**Kick-off: six-axis handling arm for the rental fleet**

Our customer rents robots to packing halls for seasonal work: loading pallets, feeding cartons, emptying machines. Units are moved several times a year, run two shifts, and get bumped by operators who are new to them. They want a floor-mounted six-axis industrial arm. We plan 300 a year.

What it must do:
- Carry 20 kg, gripper included, with its centre of mass up to 80 mm beyond the tool face.
- Reach 1,700 mm from the vertical turning axis to the wrist centre.
- Turn through at least 270 degrees, and make a quarter turn in under 2 s, fully loaded and stretched out.
- Hold its load when power fails.

What it must fit:
- Tools mount to ISO 9409-1-63-4-M6.
- The foot, with its sockets but without cable plugs, stands on the customer's 600 mm square steel floor plates.
- The arm weighs no more than 300 kg, the limit of their lifting gear.
- Supply is 400 V three-phase, 6 kVA. Drives and safety circuits sit in a separate cabinet, which is another project.
- Users need two compressed-air lines and a signal socket near the wrist.

Where it works: indoors, with cardboard dust, never washed down.

How it is kept going:
- Cables are what rental units lose most. They must be replaceable while the arm stays anchored.
- If the arm needs batteries to remember its position, changing them must not lose it.
- After a motor is changed on site, a fitter must be able to find zero again with hand tools.

Works cost of the arm, without cabinet, should stay under 15,000 dollars at this volume. Processes and suppliers are open.

The designer's answer:

**What the shoulder has to hold**

I number the axes J1 (turning) to J6 (tool). The worst static case is the arm stretched out level. I split the reach into 190 mm from J1 to the shoulder, a 700 mm lower arm, and a forearm 795 mm long and offset by 180 mm: 190 + 700 + √(795² + 180²) = 1,705 mm. The offset lets cables enter the forearm along its own axis, over the top of the J3 drive.

The load then hangs 700 + 815 + 150 + 80 = 1,745 mm from J2, which makes 20 × 9.81 × 1.745 = 342 N m. I estimate the links beyond J2 at 62, 30, 19 and 8 kg. With them the total is about 1,100 N m.

A 2.4 kW servo of 7.7 N m on a 156:1 cycloidal reducer gives 7.7 × 156 × 0.85 = 1,020 N m continuously. That is short. I could buy a larger motor for J2 alone, or help this one. I choose a gas spring between the turret and a crank pin 95 mm from J2. With the arm level, the spring pushes almost square to the crank, so 3 kN × 0.095 m = 285 N m comes off, and some 820 remain. The same motor then serves J1, J2 and J3, which helps the cost aim and leaves the rental firm one large spare.

J3 could be driven by a rod from a motor at the shoulder. That takes 18.5 kg off the elbow, or 18.5 × 9.81 × 0.7 = 127 N m off J2. But it adds a rod and its bearings, and limits how far the elbow folds. On sites that change every season I prefer the folding, so the J3 motor lies on the elbow.

**Six drives**

J1 needs a free centre for cables. Its motor therefore stands 125 mm off the axis, and a 29-tooth pinion turns a 96-tooth gear on a hollow 36.75:1 reducer: 7.7 × 36.75 × 96/29 × 0.85 = 796 N m. I put the stretched, loaded arm at roughly 200 kg m², so 3 rad/s² takes 600 N m. At 110 degrees a second, a quarter turn takes 90/110 + 110/172 = 1.5 s.

J3 has to hold about 400 N m; its 129:1 reducer allows 784. J4 and J5 each see the load at 230 mm, 45 N m, plus a little for the wrist. J4 has a 750 W motor, a 37:70 gear pair and a hollow 27:1 reducer, which give 98 N m. J5 gets 153 N m, its reducer's limit. J6 has a 400 W motor and 80:1, for 71 N m.

A J5 motor on its own axis would stand 128 mm out from the cheek. I lay it across the forearm instead, 175 mm behind the wrist, and drive J5 by a toothed belt. The cover then ends less than 20 mm outside the cheek. J6 could be driven by shafts through the forearm, but that means bevel gears and nested bearings; a small motor in line with the flange is cheaper and can be changed alone.

All motors are bought with brakes and multi-turn encoders. The J2 brake holds 12 × 156 = 1,870 N m at the joint, against the 1,100. The reducers contain the main bearings of their joints, so each link is carried from one side and needs no second bearing.

**Iron below the elbow, aluminium beyond it**

At 300 a year, sand casting suits the large hollow links: patterns cost far less than dies, and cores give ribs and cable room that a weldment would need many plates for. Base, turret and lower arm are ductile iron, which is stiffer than aluminium and cheaper by the kilogram. Elbow, forearm and wrist are A356, heat treated to T6. Iron would weigh 2.7 times as much there, and each kilogram at the wrist costs J2 9.81 × 1.515 = 15 N m.

Walls are mostly 7 to 10 mm, and the pockets between ribs have 1 degree of draft. The forearm's waist is close to a tube of 122 mm outside and 108 mm inside: π/32 × (122⁴ − 108⁴)/122 = 68,800 mm³. I estimate at most 1,050 N m there in an emergency stop, so 15 MPa, where A356-T6 bears some 60 in fatigue. Stiffness and the foundry set this wall, not strength; the sections cut open for the panel and the J5 motor have yet to be worked out.

Links are centred by round pilots. At J1, J2, J3 and J6 the dowel stands in a slot that points at the axis, so it fixes the angle without fighting the pilot. Screws on aluminium at J4, J5 and the forearm root bear on hardened washers.

Gears are 16MnCr5, hobbed and case hardened. Pins, shafts and the tool flange are turned. Covers are laser-cut sheet, except for the belt cover, which is milled from plate. The cable clamps and tube liners are printed in nylon powder, since so many different small shapes would not repay moulds.

**Stops for operators who are new to it**

J1 stops peg on peg at 172 degrees either way. The motor's peak puts 2,389/0.173 = 13.8 kN on them. J2 meets cast and bolted stops 69 degrees back and 144 forward. J3 lands on a polyurethane buffer at either end. J4 to J6 have no hard stops.

**Getting the cables through**

A loop outside J1 would be cheaper, but it would be the first thing a forklift catches. The harness rises through the J1 tube, swings past J2 in a 24 mm conduit, runs inside the lower arm and passes J4 through a second tube. Clamps before and behind J1 and J4 spread the twist over a length of cable, so that no plug takes it. Nylon liners keep the leads off the steel tubes. Two air lines go the same way to a panel on the forearm, beside an eight-pole socket.

From the connector box to the motors there are no junctions. That removes contacts that could fail, but one broken core means a whole new harness. So the base's clamp closes round the harness outside the arm and is then screwed in through the connector opening, with the foot still anchored.

**Putting it together**

The J1 reducer goes into the upturned turret, which is set on the base's adapter and bolted from inside the base. The J1 motor, J2 drive, lower arm and gas spring follow. The elbow is built aside with both its drives, then bolted on through the lower arm's open top pocket. Forearm, J5 drive, wrist and J6 drive come next, and the harness last. J1 to J4 have grease nipples; J5 and J6 are packed for life. Each joint has a reamed 5 mm hole on either side of its seam, for a gauge that sets zero: one with two pins, or at J1 a single pin in both.

**Against the memo**

The changes that this list calls for aren't in the model yet: its flange still has the 108 mm rim, and it lacks the foam ring, the battery cover's gasket and the controller's power limit.

- Payload of 20 kg at 80 mm: met on static torque at every joint, by the sums above; to be tested in motion. J4's main bearing is the tight one: I estimate 660 N m of tilt with the load 100 mm out, where 686 are allowed, so the controller must limit acceleration. A margin of 4% is too thin for an estimate: the sum must be redone with weighed links.
- Reach: met, 1,705 mm for 1,700.
- Turn: met, 310 degrees for 270. Quarter turn: 1.5 s by calculation, to be tested.
- Holding without power: by the brakes, to be tested.
- Tool face: met for the four M6 on 63 mm, the dowel hole and the 40 mm recess; missed for the outer rim, which is 108 mm across where the standard has 80, so a tool that centres on the rim won't fit. Before release the flange must be turned down to 80 mm at its tool end, to the standard's length and tolerance; whether J6's gauge hole can stay behind that step has to be worked out.
- Foot: met, 531 × 464 mm over lugs and socket levers, on a 600 mm plate.
- Mass: 240 kg expected, to be weighed.
- Supply: 400 V is met. The motors add up to 9.1 kW, so they can't all run at full power on 6 kVA; to be tested on a pallet cycle. The controller must add up what the drives draw and slow a move before it passes 6 kVA, which may lengthen the cycle.
- Air and signals near the wrist: met, by two 4 mm ports and the socket, some 300 mm behind the wrist centre.
- Dust: to be tested. Connector plate and belt cover have gaskets; the other sheet covers have none, and between its lugs the foot stands 3 mm clear of the floor, so dust can get into the base. A foam ring must go under the foot, round its opening, and a gasket behind the battery cover; the J1 tube stays open at the top, so the test must also show what falls in there.
- Harness change while anchored: provided for, to be tested.
- Back-up cells: the battery board has places for two. Its circuit isn't drawn yet; it must put each cell behind a diode, so that one holds the counts while the other is changed; to be tested.
- Zero with hand tools: provided for by the gauge holes; to be tested, once the gauge is made.
- Two shifts: not shown; the lives of reducers, bearings and belt have to be calculated for the pallet cycle, and the harness tested in twist.
- Moves: the turret has four M12 threads for transport brackets and, like the lower arm, a lifting lug; what the lugs bear is still to be calculated.
- Cost: not costed. Shared motors, sand castings and printed clamps serve it; before release, quotes must show whether it stays under 15,000 dollars.

Two more weak spots. A full-speed crash on J1 will bend the base's peg, and since the turret leaves no room for a puller above it, the turret must come off to renew it. It needs an opening over the peg, with a lid. And if J4 or J5 loses its zero, no stop keeps it from straining the cables. J5 needs fixed stops and J4, which turns full circle, a trailing one; none of this is drawn yet.

design.py (build123d, millimetres) builds the pieces and their assembly, and ends with product, the parts list, where each made piece names the folder of its shop programs. Part 1 of 5:

FILE: design.py
"""Six-axis handling arm, 20 kg at 1,700 mm, drawn with the lower arm upright, the forearm level and the flange down."""

import math
from bisect import bisect
from collections import namedtuple
from functools import cache
from itertools import accumulate

from build123d import *


# ---------------------------------------------------------------- axes
J2_X, J2_Z = 190, 437  # shoulder, from the foot of J1
ARM_LENGTH = 700
ELBOW_OFFSET = 180
FOREARM_LENGTH = 795
FLANGE_DROP = 150  # wrist centre to the tool face

FIT = 0.04  # play of a spigot in its H7 seat
FLANGE_FIT = 0.12  # play of a large bolted flange's pilot
PRESS = 0.02  # interference of a bearing seat
FLOAT = 1  # between a loose bearing's outer ring and the floor of its seat
LEAD = 0.6  # lead-in chamfer
DRAFT = 1  # degrees, where a pattern is drawn from the sand
PITCH = {3: 0.5, 4: 0.7, 5: 0.8, 6: 1, 8: 1.25, 10: 1.5, 12: 1.75}
TAP_DRILL = {3: 2.5, 4: 3.3, 5: 4.2, 6: 5, 8: 6.8, 10: 8.5, 12: 10.2}
CLEARANCE = {3: 3.4, 4: 4.5, 5: 5.5, 6: 6.6, 8: 9, 10: 11, 12: 13.5, 16: 18}
CAP_HEAD = {3: 5.5, 4: 7, 5: 8.5, 6: 10, 8: 13, 10: 16, 12: 18}
SOCKET = {3: 2.5, 4: 3, 5: 4, 6: 5, 8: 6, 10: 8, 12: 10}
BUTTON_HEAD = {3: (5.7, 1.65, 2), 4: (7.6, 2.2, 2.5), 5: (9.5, 2.75, 3)}
WASHER = {5: (5.3, 10, 1), 8: (8.4, 16, 1.6)}  # ISO 7089
POINT = math.tan(math.radians(31))  # a 118 degree drill's point, per mm of radius

# What is machined. Each goes into the metal against its plane's normal.
Seat = namedtuple("Seat", "name plane d start depth lead", defaults=[0])
Pocket = namedtuple("Pocket", "name plane x0 x1 half r start depth")
Groove = namedtuple("Groove", "inner outer z0 z1 plane", defaults=[Plane.XY])  # about the plane's normal
# Kinds of hole: drill, blind, flat, ream, ream flat, ream through, tap, tap through.
Holes = namedtuple("Holes", "name plane spots kind d depth pitch deep", defaults=[None, None])
# A set of screws: the plane is the joint face, and looks toward the heads. A washer's thickness is part of the grip.
Screws = namedtuple("Screws", "plane spots size grip length sunk button washer", defaults=[0, False, 0])


# ---------------------------------------------------------------- drawing aids
def up(z, x=0, y=0):
    return Plane((x, y, z), (1, 0, 0), (0, 0, 1))


def down(z, x=0, y=0):
    return Plane((x, y, z), (1, 0, 0), (0, 0, -1))


def near(y, x=0, z=0):
    """A face that looks toward the motor side."""
    return Plane((x, y, z), (1, 0, 0), (0, -1, 0))


def far(y, x=0, z=0):
    return Plane((x, y, z), (1, 0, 0), (0, 1, 0))


def front(x, y=0, z=0):
    return Plane((x, y, z), (0, 1, 0), (1, 0, 0))


def rear(x, y=0, z=0):
    return Plane((x, y, z), (0, 1, 0), (-1, 0, 0))


def on(link, plane):
    return Plane(link * plane.location)


def seen_from(frame, plane):
    return Plane(frame.inverse() * plane.location)


def swung(angle, x=0, z=0):
    """Turns a side view counter-clockwise, and sets it at x, z."""
    return Pos(x, 0, z) * Rot(0, -angle, 0)


def polar(r, angle, centre=(0, 0)):
    return centre[0] + r * math.cos(math.radians(angle)), centre[1] + r * math.sin(math.radians(angle))


def radial(plane, r, angle, z):
    """A face that looks straight away from the plane's axis."""
    return on(plane.location * Rot(0, 0, angle), front(r, 0, z))


def circle_of(d, count, start=0):
    return [polar(d / 2, start + 360 * k / count) for k in range(count)]


def clusters(d, start, count, pitch):
    """Three groups of bolts, between the three cranks of a cycloidal reducer."""
    return [polar(d / 2, start + 120 * k + pitch * (i - (count - 1) / 2)) for k in range(3) for i in range(count)]


def corners(w, h):
    return [(w / 2, h / 2), (-w / 2, h / 2), (-w / 2, -h / 2), (w / 2, -h / 2)]


def outline(*points):
    """A face through corners (x, y), or (x, y, radius) for a round one."""
    ends = []
    for k, point in enumerate(points):
        here = Vector(point[:2])
        a, b = ((Vector(points[(k + step) % len(points)][:2]) - here).normalized() for step in (-1, 1))
        r, half = (point[2] if len(point) > 2 else 0), math.radians(a.get_angle(b)) / 2
        ends.append((here + a * (r / math.tan(half)), here + (a + b).normalized() * (r / math.sin(half) - r),
            here + b * (r / math.tan(half))) if r else (here, None, here))
    edges = []
    for (a, middle, b), following in zip(ends, ends[1:] + ends[:1]):
        if middle is not None:
            edges.append(Edge.make_three_point_arc(a, middle, b))
        if (following[0] - b).length > 1e-6:
            edges.append(Edge.make_line(b, following[0]))
    return Face(Wire(edges))


def oblong(x0, x1, y0, y1, r=0):
    return outline((x0, y0, r), (x1, y0, r), (x1, y1, r), (x0, y1, r))


def centred(w, h, r, x=0, y=0):
    return oblong(x - w / 2, x + w / 2, y - h / 2, y + h / 2, r)


def disc(d, x=0, y=0):
    return Face(Wire.make_circle(d / 2, up(0, x, y)))


def oval(x0, x1, r):
    """Half circles about x0 and x1, joined by straight sides."""
    return Face(Wire([Edge.make_line((x0, -r), (x1, -r)), Edge.make_three_point_arc((x1, -r), (x1 + r, 0), (x1, r)), Edge.make_line((x1, r), (x0, r)),
        Edge.make_three_point_arc((x0, r), (x0 - r, 0), (x0, -r))]))


def drafted(face, plane, a, b, draft):
    """The face drawn out from a to b along the plane's normal, and narrowing by the draft as it goes."""
    way = plane.z_dir * math.copysign(1, b - a)
    solid = Solid.extrude(plane.offset(a) * face, way * abs(b - a))
    return solid.draft([f for f in solid.faces() if abs(f.normal_at().dot(way)) < 0.5], Plane(plane.offset(a).origin, z_dir=way), draft) if draft else solid


def prism(face, plane, a, b, round_a=0, round_b=0, draft=0):
    """The face drawn out from a to b along the plane's normal, with the rim of either end rounded."""
    solid = drafted(face, plane, a, b, draft)
    for level, r in ((a, round_a), (b, round_b)):
        if r:
            solid = solid.fillet(r, [e for e in solid.edges() if all(abs(plane.to_local_coords(e @ t).Z - level) < 1e-4 for t in (0, 0.5))])
    return solid


def upright(face, z0, z1, *rounds, draft=0):
    return prism(face, Plane.XY, z0, z1, *rounds, draft=draft)


def across(face, y0, y1, *rounds, draft=0):
    """A side view (x, z) drawn out from y0 to y1."""
    return prism(face, Plane.XZ, -y0, -y1, *rounds, draft=draft)


def along(face, x0, x1, *rounds):
    """An end view (y, z) drawn out from x0 to x1."""
    return prism(face, Plane.YZ, x0, x1, *rounds)


def spun(*points):
    """A half section (radius, z), turned about z."""
    return Solid.revolve(Plane.XZ * outline(*points), 360, Axis.Z)


def stepped(outside, inside=(), edge=LEAD):
    """A turned piece from rows (diameter, from z, to z), bottom up, with its outer corners chamfered."""
    return spun(*half_section(outside, inside, edge))


def ring(inner, outer, z0, z1):
    return stepped([(outer, z0, z1)], [(inner, z0, z1)], 0)


def flank(rows, way, edge):
    """The corners (radius, z) of the outside (way = 1) or the bore (way = -1), bottom up. A row's fourth number is a chamfer of its own."""
    points = []
    for k, (d, z0, z1, *own) in enumerate(rows):
        for z, other, sign in ((z0, k - 1, 1), (z1, k + 1, -1)):
            step = way * (d - rows[other][0]) / 2 if 0 <= other < len(rows) else 99
            c = min(own[0] if own else edge, step / 2)
            points += [(d / 2 - way * c, z), (d / 2, z + sign * c)][::sign] if c > 0 else [(d / 2, z)]
    return points


def half_section(outside, inside, edge):
    low, high = outside[0][1], outside[-1][2]
    bore = flank(inside, -1, edge) if inside else [(0, low), (0, high)]
    return [*flank(outside, 1, edge), *bore[::-1]]


def remove(*solids):
    add(list(solids), mode=Mode.SUBTRACT)


def blend(builder, r):
    """Rounds the inside corners that the last feature has made."""
    part, hollow = builder.part, []
    sides = [(face, set(face.edges())) for face in part.faces()]
    for edge in builder.edges(Select.NEW):
        normals = [face.normal_at(edge @ 0.5) for face, edges in sides if edge in edges]
        if len(normals) == 2 and 12 < normals[0].get_angle(normals[1]) < 170 and part.is_inside(edge @ 0.5 + (normals[0] - normals[1]).normalized() * 0.05):
            hollow.append(edge)
    add(part.solid().fillet(r, hollow), mode=Mode.REPLACE)


def section(x, half, low, high, full):
    """The forearm's section at x: twice as high as half, from y = low to high, rounder on the motor side than on the belt side."""
    edges = []
    for reach, power in ((high, full), (low, 2)):
        turns = [k * math.pi / 400 for k in range(401)]
        fine = [Vector(x, reach * abs(math.sin(t)) ** (2 / power) * (0 < k < 400), half * math.copysign(abs(math.cos(t)) ** (2 / power), math.cos(t)))
            for k, t in enumerate(turns)]
        run = [0, *accumulate((b - a).length for a, b in zip(fine, fine[1:]))]
        spots = [(bisect(run, s := run[-1] * k / 12) - 1, s) for k in range(1, 12)]
        points = [fine[0], *(fine[i] + (fine[i + 1] - fine[i]) * ((s - run[i]) / (run[i + 1] - run[i])) for i, s in spots), fine[-1]]
        ways = [Vector(0, way * math.copysign(run[-1] / 12, reach), 0) for way in (1, -1)]
        edges.append(Edge.make_spline(points, ways, parameters=list(range(13)), scale=False))
    return Wire(edges)


def flowing(rows, count=20):
    """A smooth body through rows (x, half height, low y, high y, fullness), lofted at even steps so that it doesn't bulge."""
    rates = [[(v - u) / (b[0] - a[0]) for u, v in zip(a, b)] for a, b in zip(rows, rows[1:])]
    slopes = [rates[0], *([2 * p * q / (p + q) if p * q > 0 else 0 for p, q in zip(a, b)] for a, b in zip(rates, rates[1:])), rates[-1]]
    wires = []
    for i in range(count):
        x = rows[0][0] + (rows[-1][0] - rows[0][0]) * i / (count - 1)
        k = min(bisect([row[0] for row in rows], x), len(rows) - 1) - 1
        h = rows[k + 1][0] - rows[k][0]
        t = (x - rows[k][0]) / h
        weights = ((1 + 2 * t) * (1 - t) ** 2, t * t * (3 - 2 * t), t * (1 - t) ** 2 * h, t * t * (t - 1) * h)
        wires.append(section(*[sum(w * v for w, v in zip(weights, column)) for column in zip(rows[k], rows[k + 1], slopes[k], slopes[k + 1])]))
    return Solid.make_loft(wires)


def rounded_pocket(p):
    return oval(p.x0 + p.r, p.x1 - p.r, p.r) if p.r == p.half else oblong(p.x0, p.x1, -p.half, p.half, p.r)


def tap_drill(h):
    return TAP_DRILL[h.d] if not h.pitch else h.d - h.pitch


def drilled_depth(h):
    """How deep the drill's full diameter goes under a blind thread or a blind reamed hole."""
    return h.deep or h.depth + (3 * (h.pitch or PITCH[h.d]) if h.kind == "tap" else 1.5)


def cutters(feature):
    f = feature
    if isinstance(f, Seat):
        r = f.d / 2
        mouth = [(r, -f.start - f.lead), (r + f.lead, -f.start)] if f.lead else [(r, -f.start)]
        return [spun((0, -f.depth), (r, -f.depth), *mouth, (0, -f.start)).moved(f.plane.location)]
    if isinstance(f, Groove):
        return [ring(*f[:4]).moved(f.plane.location)]
    if isinstance(f, Pocket):
        return [prism(rounded_pocket(f), f.plane, -f.depth, -f.start)]
    r, bottom = f.d / 2, [(0, -f.depth)]
    if f.kind in ("tap", "ream"):
        core, deep = (tap_drill(f) / 2 if f.kind == "tap" else r - 0.1), drilled_depth(f)
        bottom = [(0, -deep - core * POINT), (core, -deep), (core, -f.depth)]
    elif f.kind == "blind":
        bottom = [(0, -f.depth - r * POINT)]
    hole = spun(*bottom, (r, -f.depth), (r, 0), (0, 0))
    return [hole.moved(f.plane.location * Pos(x, y)) for x, y in f.spots]


def machine(features):
    """Takes seats, pockets, grooves and holes out of the piece that is being built."""
    for feature in features:
        remove(*cutters(feature))


def threads(features):
    """The female threads of a bought unit, as the shop lists them."""
    return [{"male": False, "d": h.d, "pitch": h.pitch or PITCH[h.d], "from": h.plane.from_local_coords((x, y, 0)),
        "to": h.plane.from_local_coords((x, y, -h.depth))} for h in features if h.kind.startswith("tap") for x, y in h.spots]


# ---------------------------------------------------------------- base
BASE_TOP, NECK_R, SKIRT_R, BASE_WALL = 140, 150, 194, 8
NECK_Z, CONE_MIDDLE = 128, (162, 72)
FOOT_X, FOOT_Y, FOOT_TOP, FOOT_RELIEF, FOOT_CORNER = 200, 214, 17, 3, 50
LUG_X, LUG_Y, LUG_TOP, LUG_INNER, LUG_ROOT = 214, 232, 22, 108, 128
BOX_REAR, BOX_STEP, BOX_HALF, DUCT_HALF, BOX_FLOOR, BOX_TOP = -283, -214, 146, 120, 11, 126
PAD_Y, PAD_HALF, PAD_TOP = -216, 82, 91  # the pad of the battery cover
STOP_R, STOP_TAIL, STOP_LUG_TOP = 173, -232, 148  # the two J1 stop pegs meet at STOP_R, 172 degrees either way
PEG_BOSS_D, PEG_BOSS_Z = 50, 93  # round their sockets
EDGE = 3  # radius of a casting's outer edges
DATUM_HALF, DATUM_Y = 47, FOOT_Y + 3  # the pad on the foot's edge, by which the robot is lined up
BOX_MIDDLE = (FOOT_RELIEF + BOX_TOP) / 2
BOX_OPENING = (2 * BOX_HALF - 36, BOX_TOP - BASE_WALL - BOX_FLOOR)
# Twelve screws press the connector plate's gasket all round. Those of the long edges go into bosses in the box's mouth
BOX_SCREW_PITCH, BOX_BOSS_R, BOX_BOSS_DEEP = (68.5, 53), 8, 18
BOX_SCREWS = [(i * BOX_SCREW_PITCH[0], k * BOX_SCREW_PITCH[1]) for i in range(-2, 3) for k in (-1, 0, 1) if k or abs(i) == 2]
BOX_BOSS = [(BOX_BOSS_R, BOX_OPENING[1] / 2, 2), (BOX_BOSS_R, BOX_SCREW_PITCH[1] - BOX_BOSS_R, 6)]
BOX_EDGE = [(BOX_OPENING[0] / 2, BOX_OPENING[1] / 2, 8), *[(i * BOX_SCREW_PITCH[0] + way * x, y, r) for i in (1, 0, -1) for way in (1, -1)
    for x, y, r in BOX_BOSS[::way]], (-BOX_OPENING[0] / 2, BOX_OPENING[1] / 2, 8)]
BOX_WINDOW = [(way * x, way * y, r) for way in (1, -1) for x, y, r in BOX_EDGE]
CLAMP_LUG_X, CLAMP_LUG_Y, CLAMP_LUG_SIZE, CLAMP_LUG_TOP = -182, 51, 16, 31  # two lugs on the duct's floor carry the harness clamp
BOX_PLAN = [(BOX_REAR - 20, BOX_HALF + 2, 6), (BOX_STEP + 8, BOX_HALF + 2, 12), (BOX_STEP + 8, DUCT_HALF + 2, 12), (-10, DUCT_HALF + 2, 8)]
PAD_SIDE = [(-PAD_HALF - 2, FOOT_RELIEF), (PAD_HALF + 2, FOOT_RELIEF), (PAD_HALF, PAD_TOP, 6), (-PAD_HALF, PAD_TOP, 6)]
CONE_ROOM = [(0, -1), (168, -1), (168, 30, 10), (154, 66, 60), (NECK_R - BASE_WALL, 112, 6), (118, 116), (118, BASE_TOP + 1), (0, BASE_TOP + 1)]


@cache
def base_outside():
    with BuildPart() as body:
        with BuildSketch(Plane.XZ):  # cone
            with BuildLine():
                Polyline((SKIRT_R, FOOT_TOP), (0, FOOT_TOP), (0, BASE_TOP), (NECK_R - 0.5, BASE_TOP), (NECK_R, NECK_Z))
                ThreePointArc((NECK_R, NECK_Z), CONE_MIDDLE, (SKIRT_R, FOOT_TOP))
            make_face()
        revolve(axis=Axis.Z)
        # connector box, and the duct that joins it to the cone
        add(upright(outline(*[(x, -y, r) for x, y, r in BOX_PLAN], *BOX_PLAN[::-1]), FOOT_RELIEF, BOX_TOP, 0, EDGE, draft=DRAFT))
        blend(body, 8)
        split(bisect_by=front(BOX_REAR))
        # battery pad
        add(across(outline(*PAD_SIDE), PAD_Y, -100))
        blend(body, 6)
        # foot with its four lugs
        add(upright(oblong(-FOOT_X, FOOT_X, -FOOT_Y, FOOT_Y, FOOT_CORNER), FOOT_RELIEF, FOOT_TOP, 0, EDGE, draft=DRAFT))
        for sx, tip in ((1, 26), (-1, 56)):
            lug = [(LUG_INNER, 170, 8), (LUG_INNER, LUG_Y, 14), (LUG_X, LUG_Y, tip), (LUG_X, LUG_ROOT, 14), (156, LUG_ROOT, 8)]
            for sy in (1, -1):
                add(upright(outline(*[(sx * x, sy * y, r) for x, y, r in lug]), 0, LUG_TOP, 0, EDGE, draft=DRAFT))
        add(upright(oblong(-DATUM_HALF, DATUM_HALF, FOOT_Y - 8, DATUM_Y, 2), FOOT_RELIEF, FOOT_TOP, draft=DRAFT))  # datum pad
        # the lugs on either side of the stop bar, which hold its tail when it backs the peg in a crash
        for sy in (1, -1):
            add(upright(oblong(STOP_TAIL - 14, STOP_TAIL + 20, sy * 17.5, sy * 38, 4), BOX_TOP - 2, STOP_LUG_TOP, 0, EDGE, draft=DRAFT))
    return body.part


@cache
def base_room():
    """What the core leaves hollow"""
    with BuildPart() as room:
        add(spun(*CONE_ROOM))
        add(along(oblong(BASE_WALL - DUCT_HALF, DUCT_HALF - BASE_WALL, BOX_FLOOR, BOX_TOP - BASE_WALL, 8), -240, -70))  # duct
        add(along(centred(*BOX_OPENING, 8, 0, BOX_MIDDLE), BOX_REAR + BOX_BOSS_DEEP, BOX_STEP - 10))  # connector box
        add(prism(outline(*BOX_WINDOW), rear(BOX_REAR, 0, BOX_MIDDLE), -BOX_BOSS_DEEP, 1))  # its mouth
        add(across(oblong(18 - PAD_HALF, PAD_HALF - 18, BOX_FLOOR + 2, PAD_TOP - 10, 8), PAD_Y - 1, -100))  # battery window
        remove(upright(oblong(STOP_TAIL - 16, -120, -14, 14, 10), 100, 130, 4))  # rib for the stop bar's screw
        remove(upright(disc(PEG_BOSS_D, -STOP_R, 0), PEG_BOSS_Z, 130, 4))
        for y in (-CLAMP_LUG_Y, CLAMP_LUG_Y):
            remove(upright(centred(CLAMP_LUG_SIZE, CLAMP_LUG_SIZE, 2, CLAMP_LUG_X + CLAMP_LUG_SIZE / 2, y), BOX_FLOOR - 1, CLAMP_LUG_TOP, 0, 1.5))
    return room.part


@cache
def base_blank():
    with BuildPart() as base:
        add(base_outside())
        remove(base_room())
    return base.part


# ---------------------------------------------------------------- turret
TURRET_R, TURRET_BOTTOM, DECK, DECK_WALL, DECK_EDGE, DECK_HUB_R = 195, 186, 242, 9, 12, 130
ZERO_LUG_Z = (TURRET_BOTTOM + 1, TURRET_BOTTOM + 13)
BAND_Y, BAND_TOP, TIE_LUG_X, TIE_LUG_Y, TIE_LUG_Z = 206, 227, 72, 222, 209
J1_MODULE, J1_PINION_TEETH, J1_GEAR_TEETH, J1_MOTOR_ANGLE = 2, 29, 96, 240
J1_MOTOR = polar(J1_MODULE * (J1_PINION_TEETH + J1_GEAR_TEETH) / 2, J1_MOTOR_ANGLE)
J1_MOTOR_Z, J1_PAD_SIZE, J1_PAD_THICK = 303, 112, 15
SHOULDER = (J2_X, J2_Z)
RING_D, RING_NEAR, RING_FAR, J2_BOSS_D = 256, -57, 14, 196
J2_MOTOR_Y, J2_CASE_Y, RIB_Y, RIB_FLOOR = -86, -17, -135, -40
PIVOT_X, PIVOT_Z, PIVOT_BOSS_D, BALANCER_Y, EYE_WIDTH = -163, 348, 44, 108, 40
EYE_ROOM = EYE_WIDTH + 3  # between the cast bosses
J2_STOP, J2_STOP_Y, J2_STOP_SUNK = (148, 282), -14, 8  # the front stop stands in a pocket of its pad, and is met at 144 degrees
REAR_STOP_ANGLE = 160  # met at 69 degrees
INNER_CHEEK, OUTER_CHEEK, CHEEK_THICK = 42, 175, 12  # their outer faces
PEDESTAL = [(0, DECK - 5), (50, DECK - 5), (50, DECK + 1), (43, DECK + 3, 5), (43, 282, 5), (52, 290), (0, 290)]
BRACKET_SIDE = [(66, 226), (204, 220, 8), (256, 302, 30), (268, 345, 60), (286, 420), (J2_X, 530), (108, 492), (72, 416, 40), (66, 340)]
BRACKET_SLOPE = [(RIB_Y, 342), (J2_MOTOR_Y + 3, 470), (J2_MOTOR_Y + 3, 560), (RIB_Y - 9, 560), (RIB_Y - 9, 342)]
SHELF = (332, 341)  # the level rib
BRACKET_POCKETS = [
    [(74, DECK + 3, 5), (109, DECK + 3, 5), (109, SHELF[0], 5), (74, SHELF[0], 5)],
    [(117, 233, 5), (160, 233, 5), (160, SHELF[0], 5), (117, SHELF[0], 5)],
    [(168, 230, 5), (199, 229, 5), (248, 305, 20), (256, SHELF[0], 5), (168, SHELF[0], 5)],
    [(74, SHELF[1], 4), (135, SHELF[1], 4), (79, 405, 4)],
    [(146, SHELF[1], 4), (258, SHELF[1], 4), (275, 414), (300, 419), (250, 500), (128, 500), (113, 482, 4), (81, 415, 4)],
]
BRACKET_WINDOW = (-106, -60, 256, 326, 5)  # in the rear wall
BRACKET_BACK_POCKET = [(75, DECK + 3, 6), (207, DECK + 3, 6), (248, 306, 20), (262, 350), (75, 400)]
LIFTING_LUG = [polar(122, -2, SHOULDER), (*polar(166, -13, SHOULDER), 9), (*polar(166, -23, SHOULDER), 9), polar(122, -40, SHOULDER)]
CHEEK_SIDE = [(76, DECK - 9), (76, 316, 40), (8, 394, 150), (-56, 425, 100), (-133, 425, 4), (-133, 220), (-88, 220), (-88, DECK - 9)]
EAR_SIDE = [(-128, 272), (-154, 272, 4), (-156, 300, 10), (-202, PIVOT_Z, 20), (-162, 398, 10), (-158, 420, 5), (-128, 420)]
STRUT_PLAN, STRUT_Z = [(-120, 47), (72, -38), (72, -12), (-100, 64), (-120, 64)], (397, 421)


@cache
def turret_blank():
    with BuildSketch() as pockets:  # between the ribs under the deck
        Circle(TURRET_R - DECK_WALL - 1)
        Circle(DECK_HUB_R, mode=Mode.SUBTRACT)
        with Locations(J1_MOTOR):
            Circle(44, mode=Mode.SUBTRACT)
        with Locations((200, 0)):
            Rectangle(160, PEG_BOSS_D, mode=Mode.SUBTRACT)
        with PolarLocations(160, 5, 60, 300):
            Rectangle(160, 8, mode=Mode.SUBTRACT)
        fillet(pockets.vertices().filter_by(lambda v: math.hypot(v.X, v.Y) < DECK_HUB_R + 1), 4)
    with BuildPart() as bracket:  # the ribbed bracket under the shoulder ring
        add(across(outline(*BRACKET_SIDE), RIB_Y, -4))
        remove(along(outline(*BRACKET_SLOPE), 50, 300))
        for pocket in BRACKET_POCKETS:
            remove(across(outline(*pocket), RIB_Y - 5, RIB_FLOOR, 0, 2, draft=DRAFT))
        remove(across(outline(*BRACKET_BACK_POCKET), RIB_FLOOR + 11, 0, EDGE), along(oblong(*BRACKET_WINDOW), 60, 80))
        add(across(centred(68, 44, 20, *J2_STOP), RIB_FLOOR + 10, J2_STOP_Y + J2_STOP_SUNK))
    with BuildPart() as turret:
        add(upright(disc(2 * TURRET_R), TURRET_BOTTOM, DECK, 2, DECK_EDGE))
        add(bracket.part)
        blend(turret, 2)
        # side bands, with the lugs for the transport brackets
        for sy, tail in ((1, -138), (-1, -108)):
            band = [(tail - 8, 120, 0), (tail, 180, 20), (-96, BAND_Y, 12), (92, BAND_Y, 8), (104, 120, 0)]
            add(upright(outline(*[(x, sy * y, r) for x, y, r in band]), TURRET_BOTTOM + 3, BAND_TOP, 0, EDGE))
            for x in (-TIE_LUG_X, TIE_LUG_X):
                add(across(oblong(x - 18, x + 18, TIE_LUG_Z - 19, TIE_LUG_Z + 20, 4), sy * 184, sy * TIE_LUG_Y, 0, 2))
        for pocket in pockets.faces():
            remove(upright(pocket, TURRET_BOTTOM - 1, DECK - DECK_WALL - 1, draft=DRAFT))
        add(upright(oblong(-TURRET_R - 12, 5 - TURRET_R, -12, 12, 3), *ZERO_LUG_Z))  # lug for the zero hole
        blend(turret, EDGE)
        # J1 motor pedestal
        add(spun(*PEDESTAL).moved(Pos(*J1_MOTOR)))
        add(upright(centred(J1_PAD_SIZE, J1_PAD_SIZE, 7, *J1_MOTOR), J1_MOTOR_Z - J1_PAD_THICK, J1_MOTOR_Z))
        blend(turret, EDGE)
        # shoulder ring, with the motor boss, the rear stop lug and the lifting lug
        add(across(disc(RING_D, *SHOULDER), RING_NEAR, RING_FAR, 4))
        add(across(disc(J2_BOSS_D, *SHOULDER), J2_MOTOR_Y, RING_NEAR + 1, 4))
        add(across(oblong(RING_D / 2 - 4, RING_D / 2 + 36, -14, 14, 5), -36, RING_FAR + 2, 2, 2).moved(swung(REAR_STOP_ANGLE, *SHOULDER)))
        add(across(outline(*LIFTING_LUG), -30, -6, 2, 2))
        blend(turret, EDGE)
        # the two cheeks that carry the balancer's pivot, and the strut from them to the ring
        add(across(outline(*CHEEK_SIDE), OUTER_CHEEK - CHEEK_THICK, OUTER_CHEEK, EDGE, EDGE))
        blend(turret, EDGE)
        add(across(outline(*EAR_SIDE), OUTER_CHEEK - 30, OUTER_CHEEK - 3, EDGE, EDGE))
        add(across(oblong(-152, -112, DECK - 4, 423, 5), INNER_CHEEK + 3, INNER_CHEEK + 25, EDGE, EDGE))
        blend(turret, 5)
        add(across(outline(*EAR_SIDE), INNER_CHEEK, INNER_CHEEK + 28, EDGE, EDGE))
        for root, way in ((INNER_CHEEK + 20, -1), (OUTER_CHEEK - 20, 1)):
            add(across(disc(PIVOT_BOSS_D, PIVOT_X, PIVOT_Z), root, BALANCER_Y + way * EYE_ROOM / 2, 0, 2))
        add(upright(outline(*STRUT_PLAN), *STRUT_Z, 4, 4))
    return turret.part


# ---------------------------------------------------------------- lower arm, about J2
ARM_DISC_Y, ARM_NEAR, ARM_FAR, ARM_WALL = 20, 62, 182, 7
ARM_PARTING = (ARM_NEAR + ARM_FAR) / 2
FORK_NEAR, FORK_FAR = 68, 166
FORK_ROOF = 190  # clears the balancer's cylinder when the arm lies on its rear stop
HEAD_R, HEEL_R, POCKET_D, J2_POCKET_D, J2_WEB_Y, J3_WEB_Y = 98, 56, 168, 212, 56, 82
CRANK, CRANK_BOSS_D = 95, 50  # the balancer's pin, ahead of J2
PLATE_Z, PLATE_NEAR_X, PLATE_FAR_X, CORE_HOLE_D = 436, 33, 0, 40
BUFFER_R, BUFFER_ANGLE, BUFFER_SPREAD, BUFFER_SIZE = 120, -79, 19, 20  # the J3 buffers' faces are radial, BUFFER_SPREAD to either side
BUFFER_BLOCK = [(*polar(way * BUFFER_SIZE, BUFFER_ANGLE + way * BUFFER_SPREAD - 90, polar(BUFFER_R + out, BUFFER_ANGLE + way * BUFFER_SPREAD,
    (0, ARM_LENGTH))), 2) for way, out in ((1, -11), (1, 12), (-1, 12), (-1, -11))]
ARM_BACK = [(-64, 570), (-48, 460), (-45, 300), (-45, 170), (-54, 90), (-26, 20), (36, -28)]
ARM_FRONT = [(121, 125), (112, 220), (106, 380), (101, 560)]
ARM_ROOM = [(-37, 150), (106, 150), (97, 400), (91, ARM_LENGTH - 70, 8), (-72, ARM_LENGTH - 70, 8), (-38, 470, 500)]
HAUNCH_SIDE = [(-104, 66), (-38, 172), (-36, 220), (62, 220), (66, 172), (118, 124, 60), (160, 14, 50), (112, -56), (0, 0)]
HAUNCH_SLOPE = [(ARM_DISC_Y, 172), (ARM_NEAR - 0.5, 219), (ARM_NEAR - 0.5, 230), (0, 230), (0, 172)]
STOP_BLOCK = [polar(131, 85), polar(162, 86), (*polar(172, 66), 150), polar(162, 47), polar(131, 47), (*polar(139, 66), 120)]
LIFTING_EYE = [(70, ARM_LENGTH + 62), (124, ARM_LENGTH + 58, 13), (112, ARM_LENGTH + 22, 10), (80, ARM_LENGTH)]
FORK_END = [(FORK_NEAR, -140), (FORK_FAR, -140), (FORK_FAR, FORK_ROOF, 14), (FORK_NEAR, FORK_ROOF, 14)]
FORK_SIDE = [(0, -140), (170, -140), (170, 42), (128, 42, 6), (103, 160), (0, 160)]
BOLT_WINDOW = [(86, 50, 5), (50, 84, 60), (-26, 92, 10), (-22, 34, 30), (44, -8, 8), (70, 27, 30)]
POCKET_THROAT = [(-70, ARM_LENGTH - 40), (-44, ARM_LENGTH - 97, 10), (44, ARM_LENGTH - 97, 10), (70, ARM_LENGTH - 40)]
CONDUIT_X = 29


def arm_outline(y):
    """The side view at y, drawn in by the draft away from the parting."""
    inset = abs(y - ARM_PARTING) * math.tan(math.radians(DRAFT)) - 1
    head = [polar(HEAD_R - inset, angle, (0, ARM_LENGTH)) for angle in (0, 90, 195)]
    heel = [polar(HEEL_R - inset, angle, (CRANK, 0)) for angle in (270, 330, 18)]
    with BuildLine() as side:
        ThreePointArc(*head)
        Spline(head[-1], *[(x + inset, z) for x, z in ARM_BACK], heel[0], tangents=[polar(1, 285), (1, 0)])
        ThreePointArc(*heel)
        Spline(heel[-1], *[(x - inset, z) for x, z in ARM_FRONT], head[0], tangents=[polar(1, 108), (0, 1)])
    return near(y) * side.wire()


@cache
def arm_outside():
    with BuildPart() as arm:
        add(Solid.make_loft([arm_outline(y) for y in (ARM_NEAR, ARM_PARTING, ARM_FAR)], ruled=True))
        fillet(arm.faces().sort_by(Axis.Y)[0].edges(), 12)
        fillet(arm.faces().sort_by(Axis.Y)[-1].edges(), 10)
        # the disc on the J2 reducer, and the haunch that carries it up into the arm
        add(across(disc(RING_D), ARM_DISC_Y, FORK_NEAR - 2, 2, 4))
        add(across(outline(*HAUNCH_SIDE), ARM_DISC_Y + 3, FORK_NEAR - 1, EDGE))
        remove(along(outline(*HAUNCH_SLOPE), -60, 90))
        # the block that meets the turret's two J2 stops, and the one between the J3 buffers
        add(across(outline(*STOP_BLOCK), 0, ARM_DISC_Y + 5, 2))
        add(across(outline(*BUFFER_BLOCK), 38, ARM_NEAR + 2, 1.5))
        add(across(outline(*LIFTING_EYE), ARM_FAR - 26, ARM_FAR - 6, 2, 2))
    return arm.part


@cache
def arm_room():
    with BuildPart() as room:
        add(across(outline(*ARM_ROOM), ARM_NEAR + ARM_WALL, ARM_FAR - ARM_WALL, 7, 7))
        # the fork, with the bosses of the crank pin
        add(along(outline(*FORK_END), -140, 20))
        add(across(outline(*FORK_SIDE), FORK_NEAR, FORK_FAR))
        add(across(disc(J2_POCKET_D), J2_WEB_Y, FORK_NEAR + 1, 4))
        for root, way in ((0, -1), (ARM_FAR, 1)):
            remove(across(disc(CRANK_BOSS_D, CRANK, 0), root, BALANCER_Y + way * EYE_ROOM / 2))
        # windows over the J2 bolts and for the conduit
        add(across(outline(*BOLT_WINDOW), FORK_FAR - 1, ARM_FAR + 1))
        add(across(centred(68, 64, 16, CONDUIT_X, 188), FORK_FAR - 10, ARM_FAR + 1))
        # the open pocket over the J3 bolts
        add(across(disc(POCKET_D, 0, ARM_LENGTH), J3_WEB_Y, ARM_FAR + 1, 5))
        add(across(outline(*POCKET_THROAT), J3_WEB_Y + 20, ARM_FAR + 1))
        # core holes under the two plates
        add(across(disc(CORE_HOLE_D, PLATE_NEAR_X, PLATE_Z), ARM_NEAR - 1, 100))
        add(across(disc(CORE_HOLE_D, PLATE_FAR_X, PLATE_Z), 140, ARM_FAR + 1))
    return room.part


@cache
def arm_blank():
    with BuildPart() as arm:
        add(arm_outside())
        remove(arm_room())
    return arm.part


# ---------------------------------------------------------------- elbow housing, about J3
DISH_D, DISH_RIM, DISH_NEAR, DISH_FLOOR, DISH_FAR = 214, 8, -58, -28, 58
J3_MOTOR_Y, J3_PAD_SIZE, J3_CASE_Y = -40, 114, 8
NECK_NEAR, NECK_FAR, NECK_WALL = -48, 36, 10
J4_HOUSING_D, J4_REAR, J4_MOTOR_X, J4_PAD_SIZE, J4_CASE_X, SHELF_Z, SHELF_EDGE = 180, 112, 104, 86, 192, 148, 52
J4_MODULE, J4_PINION_TEETH, J4_GEAR_TEETH, J4_MOTOR_ANGLE = 1.5, 37, 70, 165
J4_MOTOR = polar(J4_MODULE * (J4_PINION_TEETH + J4_GEAR_TEETH) / 2, J4_MOTOR_ANGLE, (0, ELBOW_OFFSET))
GREASE_BOSS, GREASE_BOSS_X, GREASE_BOSS_HIGH = (30, 42, 5), 132, 4  # on the flank of the J4 motor's boss
GREASE_BOSS_Y = J4_MOTOR[0] - J4_PAD_SIZE / 2 - GREASE_BOSS_HIGH
ZERO_PIN_X, ZERO_PIN_Z = 182, 70
CLAMP_PAD, CLAMP_PAD_Y = (37, 139), 91
TOP_PAD_X, TOP_PAD_Z = 155, ELBOW_OFFSET + J4_HOUSING_D / 2 + 3
J4_BACK = [(J4_REAR, 254, 14), (132, 274), (-40, 274)]
SHELF_CUT = [(-40, 132), (14, SHELF_Z), (J4_REAR, SHELF_Z, 8), *J4_BACK]
FLANK_CUT = [(-40, 120), (20, SHELF_Z + 2, 60), (J4_REAR, 188, 16), *J4_BACK]
NECK_SIDE = [(-78, 66), (-22, 136, 40), (60, 140), (176, 120), (176, 92), (98, -36), (0, 0)]
NECK_ROOM = [(8, 136, 6), (140, 136, 6), (140, 116, 4), (168, 116, 6), (168, 98, 6), (46, 98, 20), (8, 106, 6)]
GUSSET_POCKET = [(82, 88, 4), (160, 88, 4), (112, 6, 3), (108, 46, 60)]
DISH_RIB = [(70, DISH_FLOOR + 1), (102, DISH_FLOOR + 1), (102, DISH_NEAR + 4), (82, J3_MOTOR_Y + 1), (70, J3_MOTOR_Y + 1)]
LONG_LUG = [polar(100, 126), (*polar(156, 114), 4), (*polar(140, 107), 4), polar(100, 100)]
J3_STOPS = (-78, 123)  # where the two stop lugs meet the buffers, face to face
DOWN_FACE, UP_FACE = BUFFER_ANGLE + BUFFER_SPREAD - J3_STOPS[0], 360 + BUFFER_ANGLE - BUFFER_SPREAD - J3_STOPS[1]
DOWN_LUG = [polar(100, DOWN_FACE), (*polar(133, DOWN_FACE), 3), (*polar(133, DOWN_FACE + 12), 8), polar(100, DOWN_FACE + 28)]  # behind the neck
UP_LUG = [polar(100, UP_FACE), (*polar(132, UP_FACE), 3), (*polar(128, UP_FACE - 9), 3), polar(100, UP_FACE - 16)]


@cache
def elbow_blank():
    with BuildPart() as trough:  # the J4 housing, whose lower half runs back to the dish
        add(along(disc(J4_HOUSING_D, 0, ELBOW_OFFSET), -22, J4_CASE_X, 30))
        remove(across(outline(*SHELF_CUT), -100, SHELF_EDGE))
        remove(across(outline(*FLANK_CUT), SHELF_EDGE, 100))
    with BuildPart() as elbow:
        add(across(disc(DISH_D), DISH_NEAR, DISH_FAR, EDGE))
        add(across(outline(*NECK_SIDE), NECK_NEAR, NECK_FAR, 5, 5))
        blend(elbow, 5)
        add(trough.part)
        blend(elbow, EDGE)
        add(along(centred(J4_PAD_SIZE, J4_PAD_SIZE, 14, *J4_MOTOR), J4_MOTOR_X, J4_CASE_X - 12, 0, 12))  # J4 motor boss
        blend(elbow, EDGE)
        # the neck is cored out from the J3 reducer's recess
        remove(across(outline(*NECK_ROOM), NECK_NEAR + NECK_WALL, NECK_FAR - NECK_WALL, 4, 4), across(oblong(12, 62, 60, 112, 4), 12, 24))
        # dish, with the motor pad and four ribs
        remove(across(disc(DISH_D - 2 * DISH_RIM), DISH_NEAR - 1, DISH_FLOOR, 0, 4, draft=DRAFT))
        add(across(centred(J3_PAD_SIZE, J3_PAD_SIZE, 10), J3_MOTOR_Y, DISH_FLOOR + 1))
        for angle in (45, 135, 225, 315):
            add(upright(outline(*DISH_RIB), -3.5, 3.5).moved(swung(angle)))
        # stop lugs, and the bosses of the conduit's clamp, the zero pin, the top pad and the J4 grease nipple
        add(across(outline(*LONG_LUG), 14, 54, 2, 2))
        add(across(outline(*UP_LUG), 20, DISH_FAR - 1, 2, 2))
        add(across(outline(*DOWN_LUG), NECK_FAR - 4, DISH_FAR - 1, 0, 2))
        add(across(centred(32, 18, 4, *CLAMP_PAD), 66, CLAMP_PAD_Y))
        add(along(oblong(-13, 13, ZERO_PIN_Z - 11, 100, 5), 150, ZERO_PIN_X))
        add(upright(centred(34, 24, 5, TOP_PAD_X), TOP_PAD_Z - 18, TOP_PAD_Z))
        add(across(centred(*GREASE_BOSS, GREASE_BOSS_X, J4_MOTOR[1]), GREASE_BOSS_Y, J4_MOTOR[0], 1.5))
        blend(elbow, 2)
        remove(across(outline(*GUSSET_POCKET), NECK_FAR - NECK_WALL, DISH_NEAR - 2, 2, draft=-DRAFT))
    return elbow.part


# ---------------------------------------------------------------- forearm, about the wrist centre
HUB_FACE_X, HUB_D = 244, 176  # from J3
ROOT_X, ROOT_D, ROOT_BORE, ROOT_THICK = HUB_FACE_X - FOREARM_LENGTH, 160, 106, 12
ROOT_CIRCLE, ROOT_COLLAR, ROOT_COLLAR_HIGH = 147, 134, 2.5  # the flange's back is faced outside its collar, for the screws' washers
FOREARM_WALL = 7
BELT_SIDE_WALLS = (11, FOREARM_WALL, FOREARM_WALL, 11)  # at the tube's four rows: thicker toward the root flange, and under the panel's slope
POST_RIB_X, POST_RIB_Y, POST_RIB_WIDE = -305, -46, 18  # inside, across from the panel's opening
FOREARM_ROWS = [  # x, half height, low y, high y, fullness
    (ROOT_X + 4, 66, -66, 66, 2), (-470, 64, -64, 64, 2), (-400, 61, -61, 62, 2), (-340, 62, -62, 86, 2.5), (-290, 68, -66, 118, 3),
    (-240, 75, -69, 140, 3.2), (-180, 77, -70, 144, 3.2), (-120, 75, -68, 136, 3), (-80, 71, -64, 120, 2.8),
]
ROOM_END_ROWS = [(-290, 61, -52, 100, 2.3), (-240, 58, -40, 100, 2.3)]
CHEEK_R, CHEEK_NEAR, BELT_FACE = 72, 62, 128
J5_MOTOR_X, J5_MOTOR_Y, J5_CASE_Y, MOTOR_WINDOW_R = -175, 104, 84, 55
LEAD_CLAMP_X, LEAD_CLAMP_Y, POCKET_FLOOR = -101, 52, J5_MOTOR_Y - 2
MASTER_PAD_X, MASTER_PAD_Z = -240, 78
PANEL_SLOPE, PANEL_START, PANEL_CENTRE = 28, -250, 52  # the slope leaves the belt face at PANEL_START
PANEL = far(BELT_FACE, PANEL_START).rotated((0, 0, PANEL_SLOPE))
PANEL = Plane(PANEL.origin - PANEL.x_dir * PANEL_CENTRE, PANEL.x_dir, PANEL.z_dir)
PANEL_BOSS = [(-48, -34, 8), (56, -45, 8), (56, 45, 8), (-48, 34, 8)]
PANEL_FOOT = (PANEL_START - (BELT_FACE - 70) / math.tan(math.radians(PANEL_SLOPE)), 70)
BELT_SIDE_CUT = [(-500, PANEL_FOOT[1]), (*PANEL_FOOT, 60), (PANEL_START, BELT_FACE), (100, BELT_FACE), (100, 200), (-500, 200)]
SCOOP = [(-330, -90), (-280, -72, 120), (-150, 44, 160), (-80, CHEEK_NEAR, 60), (100, CHEEK_NEAR), (100, -90)]


def scooped(body, r):
    """The body less the side that is cut away to let the wrist swing, with that rim rounded."""
    with BuildPart() as rest:
        add(body)
        remove(upright(outline(*SCOOP), -100, 100))
        fillet([e for e in rest.edges(Select.NEW) if e.geom_type != GeomType.LINE or abs((e @ 0.5).Z) > CHEEK_R - 1], r)
    return rest.part


@cache
def forearm_outside():
    with BuildPart() as forearm:
        add(scooped(flowing(FOREARM_ROWS), 6))
        add(scooped(across(oval(J5_MOTOR_X, 0, CHEEK_R), 20, BELT_FACE + 20), EDGE))  # cheek
        add(prism(outline(*PANEL_BOSS), PANEL, -36, 5))
        remove(upright(outline(*BELT_SIDE_CUT), -100, 100))
        add(along(disc(ROOT_D), ROOT_X, ROOT_X + ROOT_THICK + ROOT_COLLAR_HIGH))  # root flange
        blend(forearm, 2)
        add(upright(disc(18, MASTER_PAD_X, 0), -MASTER_PAD_Z, MASTER_PAD_Z, 2, 2))  # pads for the mastering fixture
        blend(forearm, 4)
        add(across(centred(14, 38, 4, LEAD_CLAMP_X), LEAD_CLAMP_Y, 70))  # seat of the lead clamp
        blend(forearm, EDGE)
    return forearm.part


@cache
def forearm_room():
    rows = [(x, half - FOREARM_WALL, low + FOREARM_WALL, high - wall, min(full, 2.3))
        for (x, half, low, high, full), wall in zip(FOREARM_ROWS, BELT_SIDE_WALLS)]
    with BuildPart() as room:
        add(flowing([*rows, *ROOM_END_ROWS], 14))
        add(along(disc(ROOT_BORE), ROOT_X - 1, ROOT_X + 20))
        add(across(oval(J5_MOTOR_X - 33, J5_MOTOR_X + 4, MOTOR_WINDOW_R), -80, POCKET_FLOOR))  # the motor's open pocket
        add(prism(centred(60, 44, 8), PANEL, -42, 1))  # opening under the panel
        remove(upright(oblong(POST_RIB_X - POST_RIB_WIDE / 2, POST_RIB_X + POST_RIB_WIDE / 2, -80, POST_RIB_Y, 2), -70, 70))  # rib for the harness post
    return room.part


@cache
def forearm_blank():
    with BuildPart() as forearm:
        add(forearm_outside())
        remove(forearm_room())
    return forearm.part


# ---------------------------------------------------------------- wrist body, about the wrist centre
WRIST_R, WRIST_NEAR, WRIST_FAR, WRIST_KNEE = 57, 35, 54, -38

NOSE_D, NOSE_TOP, J6_MOTOR_Z, J6_CASE_Z = 120, -64, -50, -108
NOSE_RIM_D, NOSE_RIM_LONG, J6_PAD_HALF = 117, 11, 33
NOSE_SECTION = [(0, J6_CASE_Z), (NOSE_D / 2, J6_CASE_Z), (NOSE_D / 2, NOSE_TOP - 14, 20), (NOSE_D / 2 - 14, NOSE_TOP, 8), (0, NOSE_TOP)]
WRIST_SIDE = [(-WRIST_R, WRIST_R, WRIST_R), (-WRIST_R, -60, 40), (-30, -90), (30, -90), (WRIST_R, -60, 40), (WRIST_R, WRIST_R, WRIST_R)]
WEB_SIDE, WEB_X = [(WRIST_NEAR + 2, WRIST_KNEE), (-14, -84), (WRIST_NEAR + 2, -84)], (42, 55)
WEB_POCKET = [(46, -26, 6), (46, -62, 6), (22, -68, 6)]


@cache
def wrist_blank():
    with BuildPart() as wrist:
        add(spun(*NOSE_SECTION))
        add(upright(oblong(-J6_PAD_HALF, J6_PAD_HALF, -J6_PAD_HALF, WRIST_NEAR + 5, 5), NOSE_TOP - 4, J6_MOTOR_Z))  # motor pad
        blend(wrist, 4)
        add(across(outline(*WRIST_SIDE), WRIST_NEAR, WRIST_FAR))  # cheek
        for sx in (1, -1):  # side webs, each with a pocket
            add(along(outline(*WEB_SIDE), sx * WEB_X[0], sx * WEB_X[1], 2, 2))
            remove(along(outline(*WEB_POCKET), sx * (WEB_X[1] - 6), sx * 70, 2))
    return wrist.part


# ---------------------------------------------------------------- where the links stand
FLOOR = Location()  # base and turret are drawn about the foot of J1
ARM = Pos(J2_X, 0, J2_Z)
ELBOW = ARM * Pos(0, 0, ARM_LENGTH)
WRIST = ELBOW * Pos(FOREARM_LENGTH, 0, ELBOW_OFFSET)

# ---------------------------------------------------------------- bought drives
# Servo motors: flange face at z = 0, shaft toward -z, sockets toward +x. The shaft's end is tapped.
# A socket is (radius of its shoulder, z, thread): power first, then the encoder's, which is smaller, so that the plugs can't be swapped.
# The flange is plain. It closes a grease room by the shaft's own oil seal, and by an O-ring (seal: mean diameter, cord) in a groove of the casting.
Servo = namedtuple("Servo", "name grams frame spigot spigot_high circle screw flange shaft shaft_length key end square barrel length cap sockets torque seal")
FITTED = "24 V brake, FKM shaft oil seal, thermal protector and 23-bit absolute encoder"
BIG = Servo(f"AC servo motor, 110 frame, 400 V 2.4 kW 7.7 N m, with 12 N m {FITTED}", grams=9200, frame=110, spigot=95, spigot_high=5, circle=130,
    screw=8, flange=12, shaft=19, shaft_length=55, key=6, end=6, square=126, barrel=178, length=210, cap=50,
    sockets=((74, 140, 20), (36, 194, 17)), torque=7.7, seal=(102, 2))
MIDDLE = Servo(f"AC servo motor, 80 frame, 400 V 750 W 2.4 N m, with 3.2 N m {FITTED}", grams=3200, frame=80, spigot=70, spigot_high=3, circle=90,
    screw=6, flange=8, shaft=19, shaft_length=35, key=6, end=6, square=112, barrel=112, length=128, cap=60,
    sockets=((43, 70, 12), (43, 98, 8)), torque=2.4, seal=(75, 1.5))
SMALL = Servo(f"AC servo motor, 60 frame, 400 V 400 W 1.27 N m, with 1.5 N m {FITTED}", grams=1600, frame=60, spigot=50, spigot_high=3, circle=70,
    screw=5, flange=7, shaft=14, shaft_length=30, key=5, end=5, square=106, barrel=106, length=117, cap=48,
    sockets=((33, 62, 12), (33, 90, 8)), torque=1.27, seal=(55, 1.5))
# by thread: nut across and long, height of the elbow, length of the outlet
PLUGS = {20: (25, 16, 36, 28), 17: (22, 16, 36, 26), 12: (16, 10, 17, 20), 8: (12, 10, 17, 18)}
KEY_HIGH = {4: 1.5, 5: 2, 6: 2.5}  # DIN 6885: how far a key stands out of its shaft
KEY_PLAY = 0.3

# Reducers: the case's seat at z = 0, output toward +z
# The input gears of J2 and J3 and the wave generators of J5 and J6 come loose, and are bolted to their shafts.
Reducer = namedtuple("Reducer", "name grams flange thick pilot pilot_length body_end output face sleeve groove ratio")
REDUCERS = {
    "J1": Reducer("hollow cycloidal reducer, size 120C, 36.75:1, with main bearings", 19500, 250.5, 25, 199, 8, 60, 176, 68, 84, 120, 36.75),
    "J2": Reducer("cycloidal reducer, size 160N, 156:1, with main bearings", 22100, 238, 25, 203, 20, 48, 170, 55, 36, 106, 156),
    "J3": Reducer("cycloidal reducer, size 80N, 129:1, with main bearings", 9300, 190, 20, 160, 14, 48, 150, 57, 36, 84, 129),
    "J4": Reducer("hollow cycloidal reducer, size 10C, 27:1, with main bearings", 4600, 147, 18, 110, 12, 31, 94, 36, 44, 52, 27),
    "J5": Reducer("strain wave reducer, size 32, 80:1, with crossed-roller bearing", 3200, 138, 12, 113, 16, 28, 80, 32, 58, 42, 80),
    "J6": Reducer("strain wave reducer, size 25, 80:1, with crossed-roller bearing", 1500, 107, 10, 86, 14, 22, 70, 27, 46, 42, 80),
}
# O-rings are squeezed by a quarter; each lies between the grease and the bolt holes.
CORD, GROOVES = 2, {2: (2.65, 1.5), 1.5: (2, 1.1)}  # the usual cord; by cord, the groove's width and depth
SEATS = {"J1": down(TURRET_BOTTOM), "J2": on(ARM, far(J2_CASE_Y)), "J3": on(ELBOW, far(J3_CASE_Y)),
    "J4": on(ELBOW, front(J4_CASE_X, 0, ELBOW_OFFSET)), "J5": on(WRIST, near(J5_CASE_Y)), "J6": on(WRIST, down(J6_CASE_Z))}
OUTPUTS = {axis: seat.offset(REDUCERS[axis].face) for axis, seat in SEATS.items()}
SERVOS = {"J1": BIG, "J2": BIG, "J3": BIG, "J4": MIDDLE, "J5": MIDDLE, "J6": SMALL}
MOTORS = {
    "J1": Plane((*J1_MOTOR, J1_MOTOR_Z), (-1, 0, 0), (0, 0, 1)),
    "J2": on(ARM, Plane((0, J2_MOTOR_Y, 0), (-1, 0, 0), (0, -1, 0))),
    "J3": on(ELBOW, near(J3_MOTOR_Y)),
    "J4": on(ELBOW, rear(J4_MOTOR_X, *J4_MOTOR)),
    "J5": on(WRIST, Plane((J5_MOTOR_X, J5_MOTOR_Y, 0), (-1, 0, 0), (0, -1, 0))),
    "J6": on(WRIST, Plane((0, 0, J6_MOTOR_Z), (-1, 0, 0), (0, 0, 1))),
}
PLUG_OUTLETS = {"J1": [(0, 0, -1), (0, 1, -1)], "J2": [(0, 3, -2)] * 2, "J3": [(0, 0, 1)] * 2, "J4": [(0, 0, 1)] * 2, "J5": [(0, 0, 1)] * 2,
    "J6": [(0, 0, -1), (0, -1, -1)]}  # power, encoder
# dowels in the output faces: diameter, length, radius, angle
DOWELS = {"J1": (8, 20, 71, 60), "J2": (8, 20, 65, 8), "J3": (6, 16, 62, 90), "J4": (6, 16, 35, 30), "J5": (4, 10, 29, 0), "J6": (4, 10, 27, 90)}
DOWEL_FLOAT = 1  # room at both ends of a dowel's slot, and under its tip
ADAPTER_DOWEL = (8, 20, [(0, 135)])
INPUT_END = {"J1": 15, "J2": 10, "J3": 25, "J4": 8, "J5": 9, "J6": 6}  # how far each input reaches past its seat


def shaft_end(axis):
    """The end face of a motor's shaft, which looks away from the motor."""
    return on(MOTORS[axis].location, down(-SERVOS[axis].shaft_length))


def face_groove(d, z, way, cord=CORD):
    wide, deep = GROOVES[cord]
    return Groove(d - wide, d + wide, *sorted((z, z + way * deep)))


def round_groove(bore, z):
    """Round a spigot that goes into that bore."""
    wide, deep = GROOVES[CORD]
    return Groove(bore - 2 * deep, bore + 1, z - wide / 2, z + wide / 2)


def motor_groove(axis, frame):
    """Round the motor's spigot, in the casting that stands at frame."""
    mean, cord = SERVOS[axis].seal
    return face_groove(mean, 0, -1, cord)._replace(plane=seen_from(frame, MOTORS[axis]))


# ---------------------------------------------------------------- turned pieces: rows (diameter, from z, to z), outside and bore
ADAPTER_PILOT, ADAPTER_THICK, ADAPTER_FLOOR = 244, 22, 16
ADAPTER = Pos(0, 0, BASE_TOP)
ADAPTER_SEAT = TURRET_BOTTOM - REDUCERS["J1"].face - BASE_TOP
ADAPTER_LOW = ADAPTER_SEAT - ADAPTER_FLOOR
J1_TUBE_D, J4_TUBE_D = 65, 30
ADAPTER_ROWS = (
    [(222, ADAPTER_LOW, -10), (ADAPTER_PILOT - FLANGE_FIT, -10, 0), (296, 0, ADAPTER_THICK)],
    [(J1_TUBE_D, ADAPTER_LOW, ADAPTER_SEAT), (REDUCERS["J1"].output, ADAPTER_SEAT, ADAPTER_SEAT + 5), (204, ADAPTER_SEAT + 5, 9), (253, 9, ADAPTER_THICK)],
)
J1_TUBE = Pos(0, 0, BASE_TOP + ADAPTER_LOW)
J1_TUBE_ROWS = [(88, -8, 0), (J1_TUBE_D - FIT, 0, 156, 1)], [(57.15, -8, 156, 1)]
J1_TUBE_GROOVE, J4_TUBE_GROOVE = round_groove(J1_TUBE_D, 8), round_groove(J4_TUBE_D, -10)
J1_CAP, J1_CAP_PILOT, J1_CAP_THICK = Pos(0, 0, DECK), 92, 12
J1_CAP_GROOVE = face_groove(102, 0, 1)
J1_SEAL, J4_SEAL = (J1_TUBE_D, 85, 10), (J4_TUBE_D, 42, 7)  # DIN 3760
J1_CAP_ROWS = (
    [(J1_CAP_PILOT - FLANGE_FIT, -6, 0), (130, 0, J1_CAP_THICK)],
    [(J1_TUBE_D + 3, -6, J1_CAP_THICK - J1_SEAL[2]), (J1_SEAL[1], J1_CAP_THICK - J1_SEAL[2], J1_CAP_THICK)],
)
J1_BEARING, J4_BEARING = (80, 100, 10, 87), (45, 58, 7, 50)  # 6816, 6809: bore, outside, width, inner ring
J5_BEARING = (15, 35, 15.9, 20.2)  # 3202: its two rows, back to back, bear 21 apart, and take the overhung belt's 283 N as 430 N on the outer one
PINION_BEARING, PINION_BEARING_Z = (40, 68, 15, 49), 24  # 6008, next to the J1 pinion's teeth: it leaves 210 N of their 850 N to the motor

Gear = namedtuple("Gear", "module teeth face rows")
BACKLASH = 0.06  # a wheel
J1_GEAR_Z, J4_GEAR_X = 203, 166
PINION_SHANK = 36


def wheel(module, teeth, face, bearing, bore):
    return Gear(module, teeth, face,
        ([(module * (teeth + 2), 0, face), (bearing[3] - 1, face, face + 3), (bearing[0] + PRESS, face + 3, face + 3 + bearing[2])],
            [(bore, 0, face + 3 + bearing[2])]))


def pinion(module, teeth, face, length, held, bearing=None):
    seat = [(bearing[3] - 2, face, PINION_BEARING_Z), (bearing[0] + PRESS, PINION_BEARING_Z, PINION_BEARING_Z + bearing[2])] if bearing else []
    return Gear(module, teeth, face, ([(module * (teeth + 2), 0, face), *seat, (PINION_SHANK, seat[-1][2] if seat else face, length)],
        [(26, 0, length - held), (BIG.shaft, length - held, length)]))


J1_GEAR, J4_GEAR = wheel(J1_MODULE, J1_GEAR_TEETH, 16, J1_BEARING, 72), wheel(J4_MODULE, J4_GEAR_TEETH, 14, J4_BEARING, 36)
J1_PINION, J4_PINION = pinion(J1_MODULE, J1_PINION_TEETH, 20, 95, 50, PINION_BEARING), pinion(J4_MODULE, J4_PINION_TEETH, 18, 59, 32)
# a wheel points a tooth at its pinion, and the pinion a gap at the wheel
J1_GEAR_AT = Plane((0, 0, J1_GEAR_Z), (*polar(1, J1_MOTOR_ANGLE), 0), (0, 0, 1))
J1_PINION_AT = Plane((*J1_MOTOR, J1_GEAR_Z - 2), (*polar(1, J1_MOTOR_ANGLE + 180 + 180 / J1_PINION_TEETH), 0), (0, 0, 1))
J4_GEAR_AT = on(ELBOW, Plane((J4_GEAR_X, 0, ELBOW_OFFSET), (0, *polar(1, J4_MOTOR_ANGLE)), (-1, 0, 0)))
J4_PINION_AT = on(ELBOW, Plane((J4_GEAR_X + 2, *J4_MOTOR), (0, *polar(1, J4_MOTOR_ANGLE + 180 + 180 / J4_PINION_TEETH)), (-1, 0, 0)))
PINION_SCREW = 18  # from the pinion's end to its set screw

HUB_SPIGOT, HUB_REAR = 112, 1 - REDUCERS["J4"].face
HUB_WEB = HUB_FACE_X - J4_CASE_X - REDUCERS["J4"].face
HUB_FRONT = HUB_WEB + 5
HUB = OUTPUTS["J4"].location
HUB_ROWS = (
    [(HUB_D, HUB_REAR, HUB_WEB, 2), (HUB_SPIGOT - FLANGE_FIT, HUB_WEB, HUB_FRONT)],
    [(152, HUB_REAR, -10), (114, -10, -3), (REDUCERS["J4"].output, -3, 0), (J4_TUBE_D, 0, HUB_FRONT)],
)
TAB_Z, TAB_SEAT, TAB_HIGH, TAB_WIDE, TAB_LONG = HUB_REAR + 12, HUB_D / 2 - 1, 15.875, 19.05, 20
TAB = on(HUB, Plane((0, TAB_SEAT, TAB_Z), (0, 0, 1), (0, 1, 0)))
J4_TUBE = HUB * Pos(0, 0, HUB_FRONT)
J4_TUBE_ROWS = [(J4_TUBE_D - FIT, -143, 0, 1), (52, 0, 4)], [(24, -143, 4)]

FLANGE = OUTPUTS["J6"].location
FLANGE_THICK = FLANGE_DROP + J6_CASE_Z - REDUCERS["J6"].face
TOOL_CIRCLE, TOOL_RECESS = 63, 40  # ISO 9409-1-63-4-M6
FLANGE_ROWS = [(108, -2, FLANGE_THICK, 1.5)], []
FLANGE_SEATS = [Seat("tool recess", up(FLANGE_THICK), TOOL_RECESS, 0, 6, LEAD), Seat("J6 output pilot", down(-2), REDUCERS["J6"].output, 0, 2, LEAD)]

PIN_D, PIN_LENGTH, PIN_HEAD = 25, 130, (54, 8)
CRANK_PIN_ROWS = [(PIN_D - FIT, -PIN_LENGTH, -PIN_HEAD[1], 1), (PIN_HEAD[0] - 1, -PIN_HEAD[1], 0)], []
PIVOT_PIN_ROWS = [(PIN_D - FIT, -PIN_LENGTH, 0, 1)], []
CRANK_PIN, PIVOT_PIN = on(ARM, far(ARM_FAR, CRANK)), far(INNER_CHEEK + PIN_LENGTH, PIVOT_X, PIVOT_Z)
# A dog-point screw stands in a groove of each pin, and keeps it from walking out.
PIN_NECK, PIN_GROOVE_WIDE, DOG = 20, 6, (5.5, 4)
CRANK_GROOVE_Z, PIVOT_GROOVE_Z = -35, -13
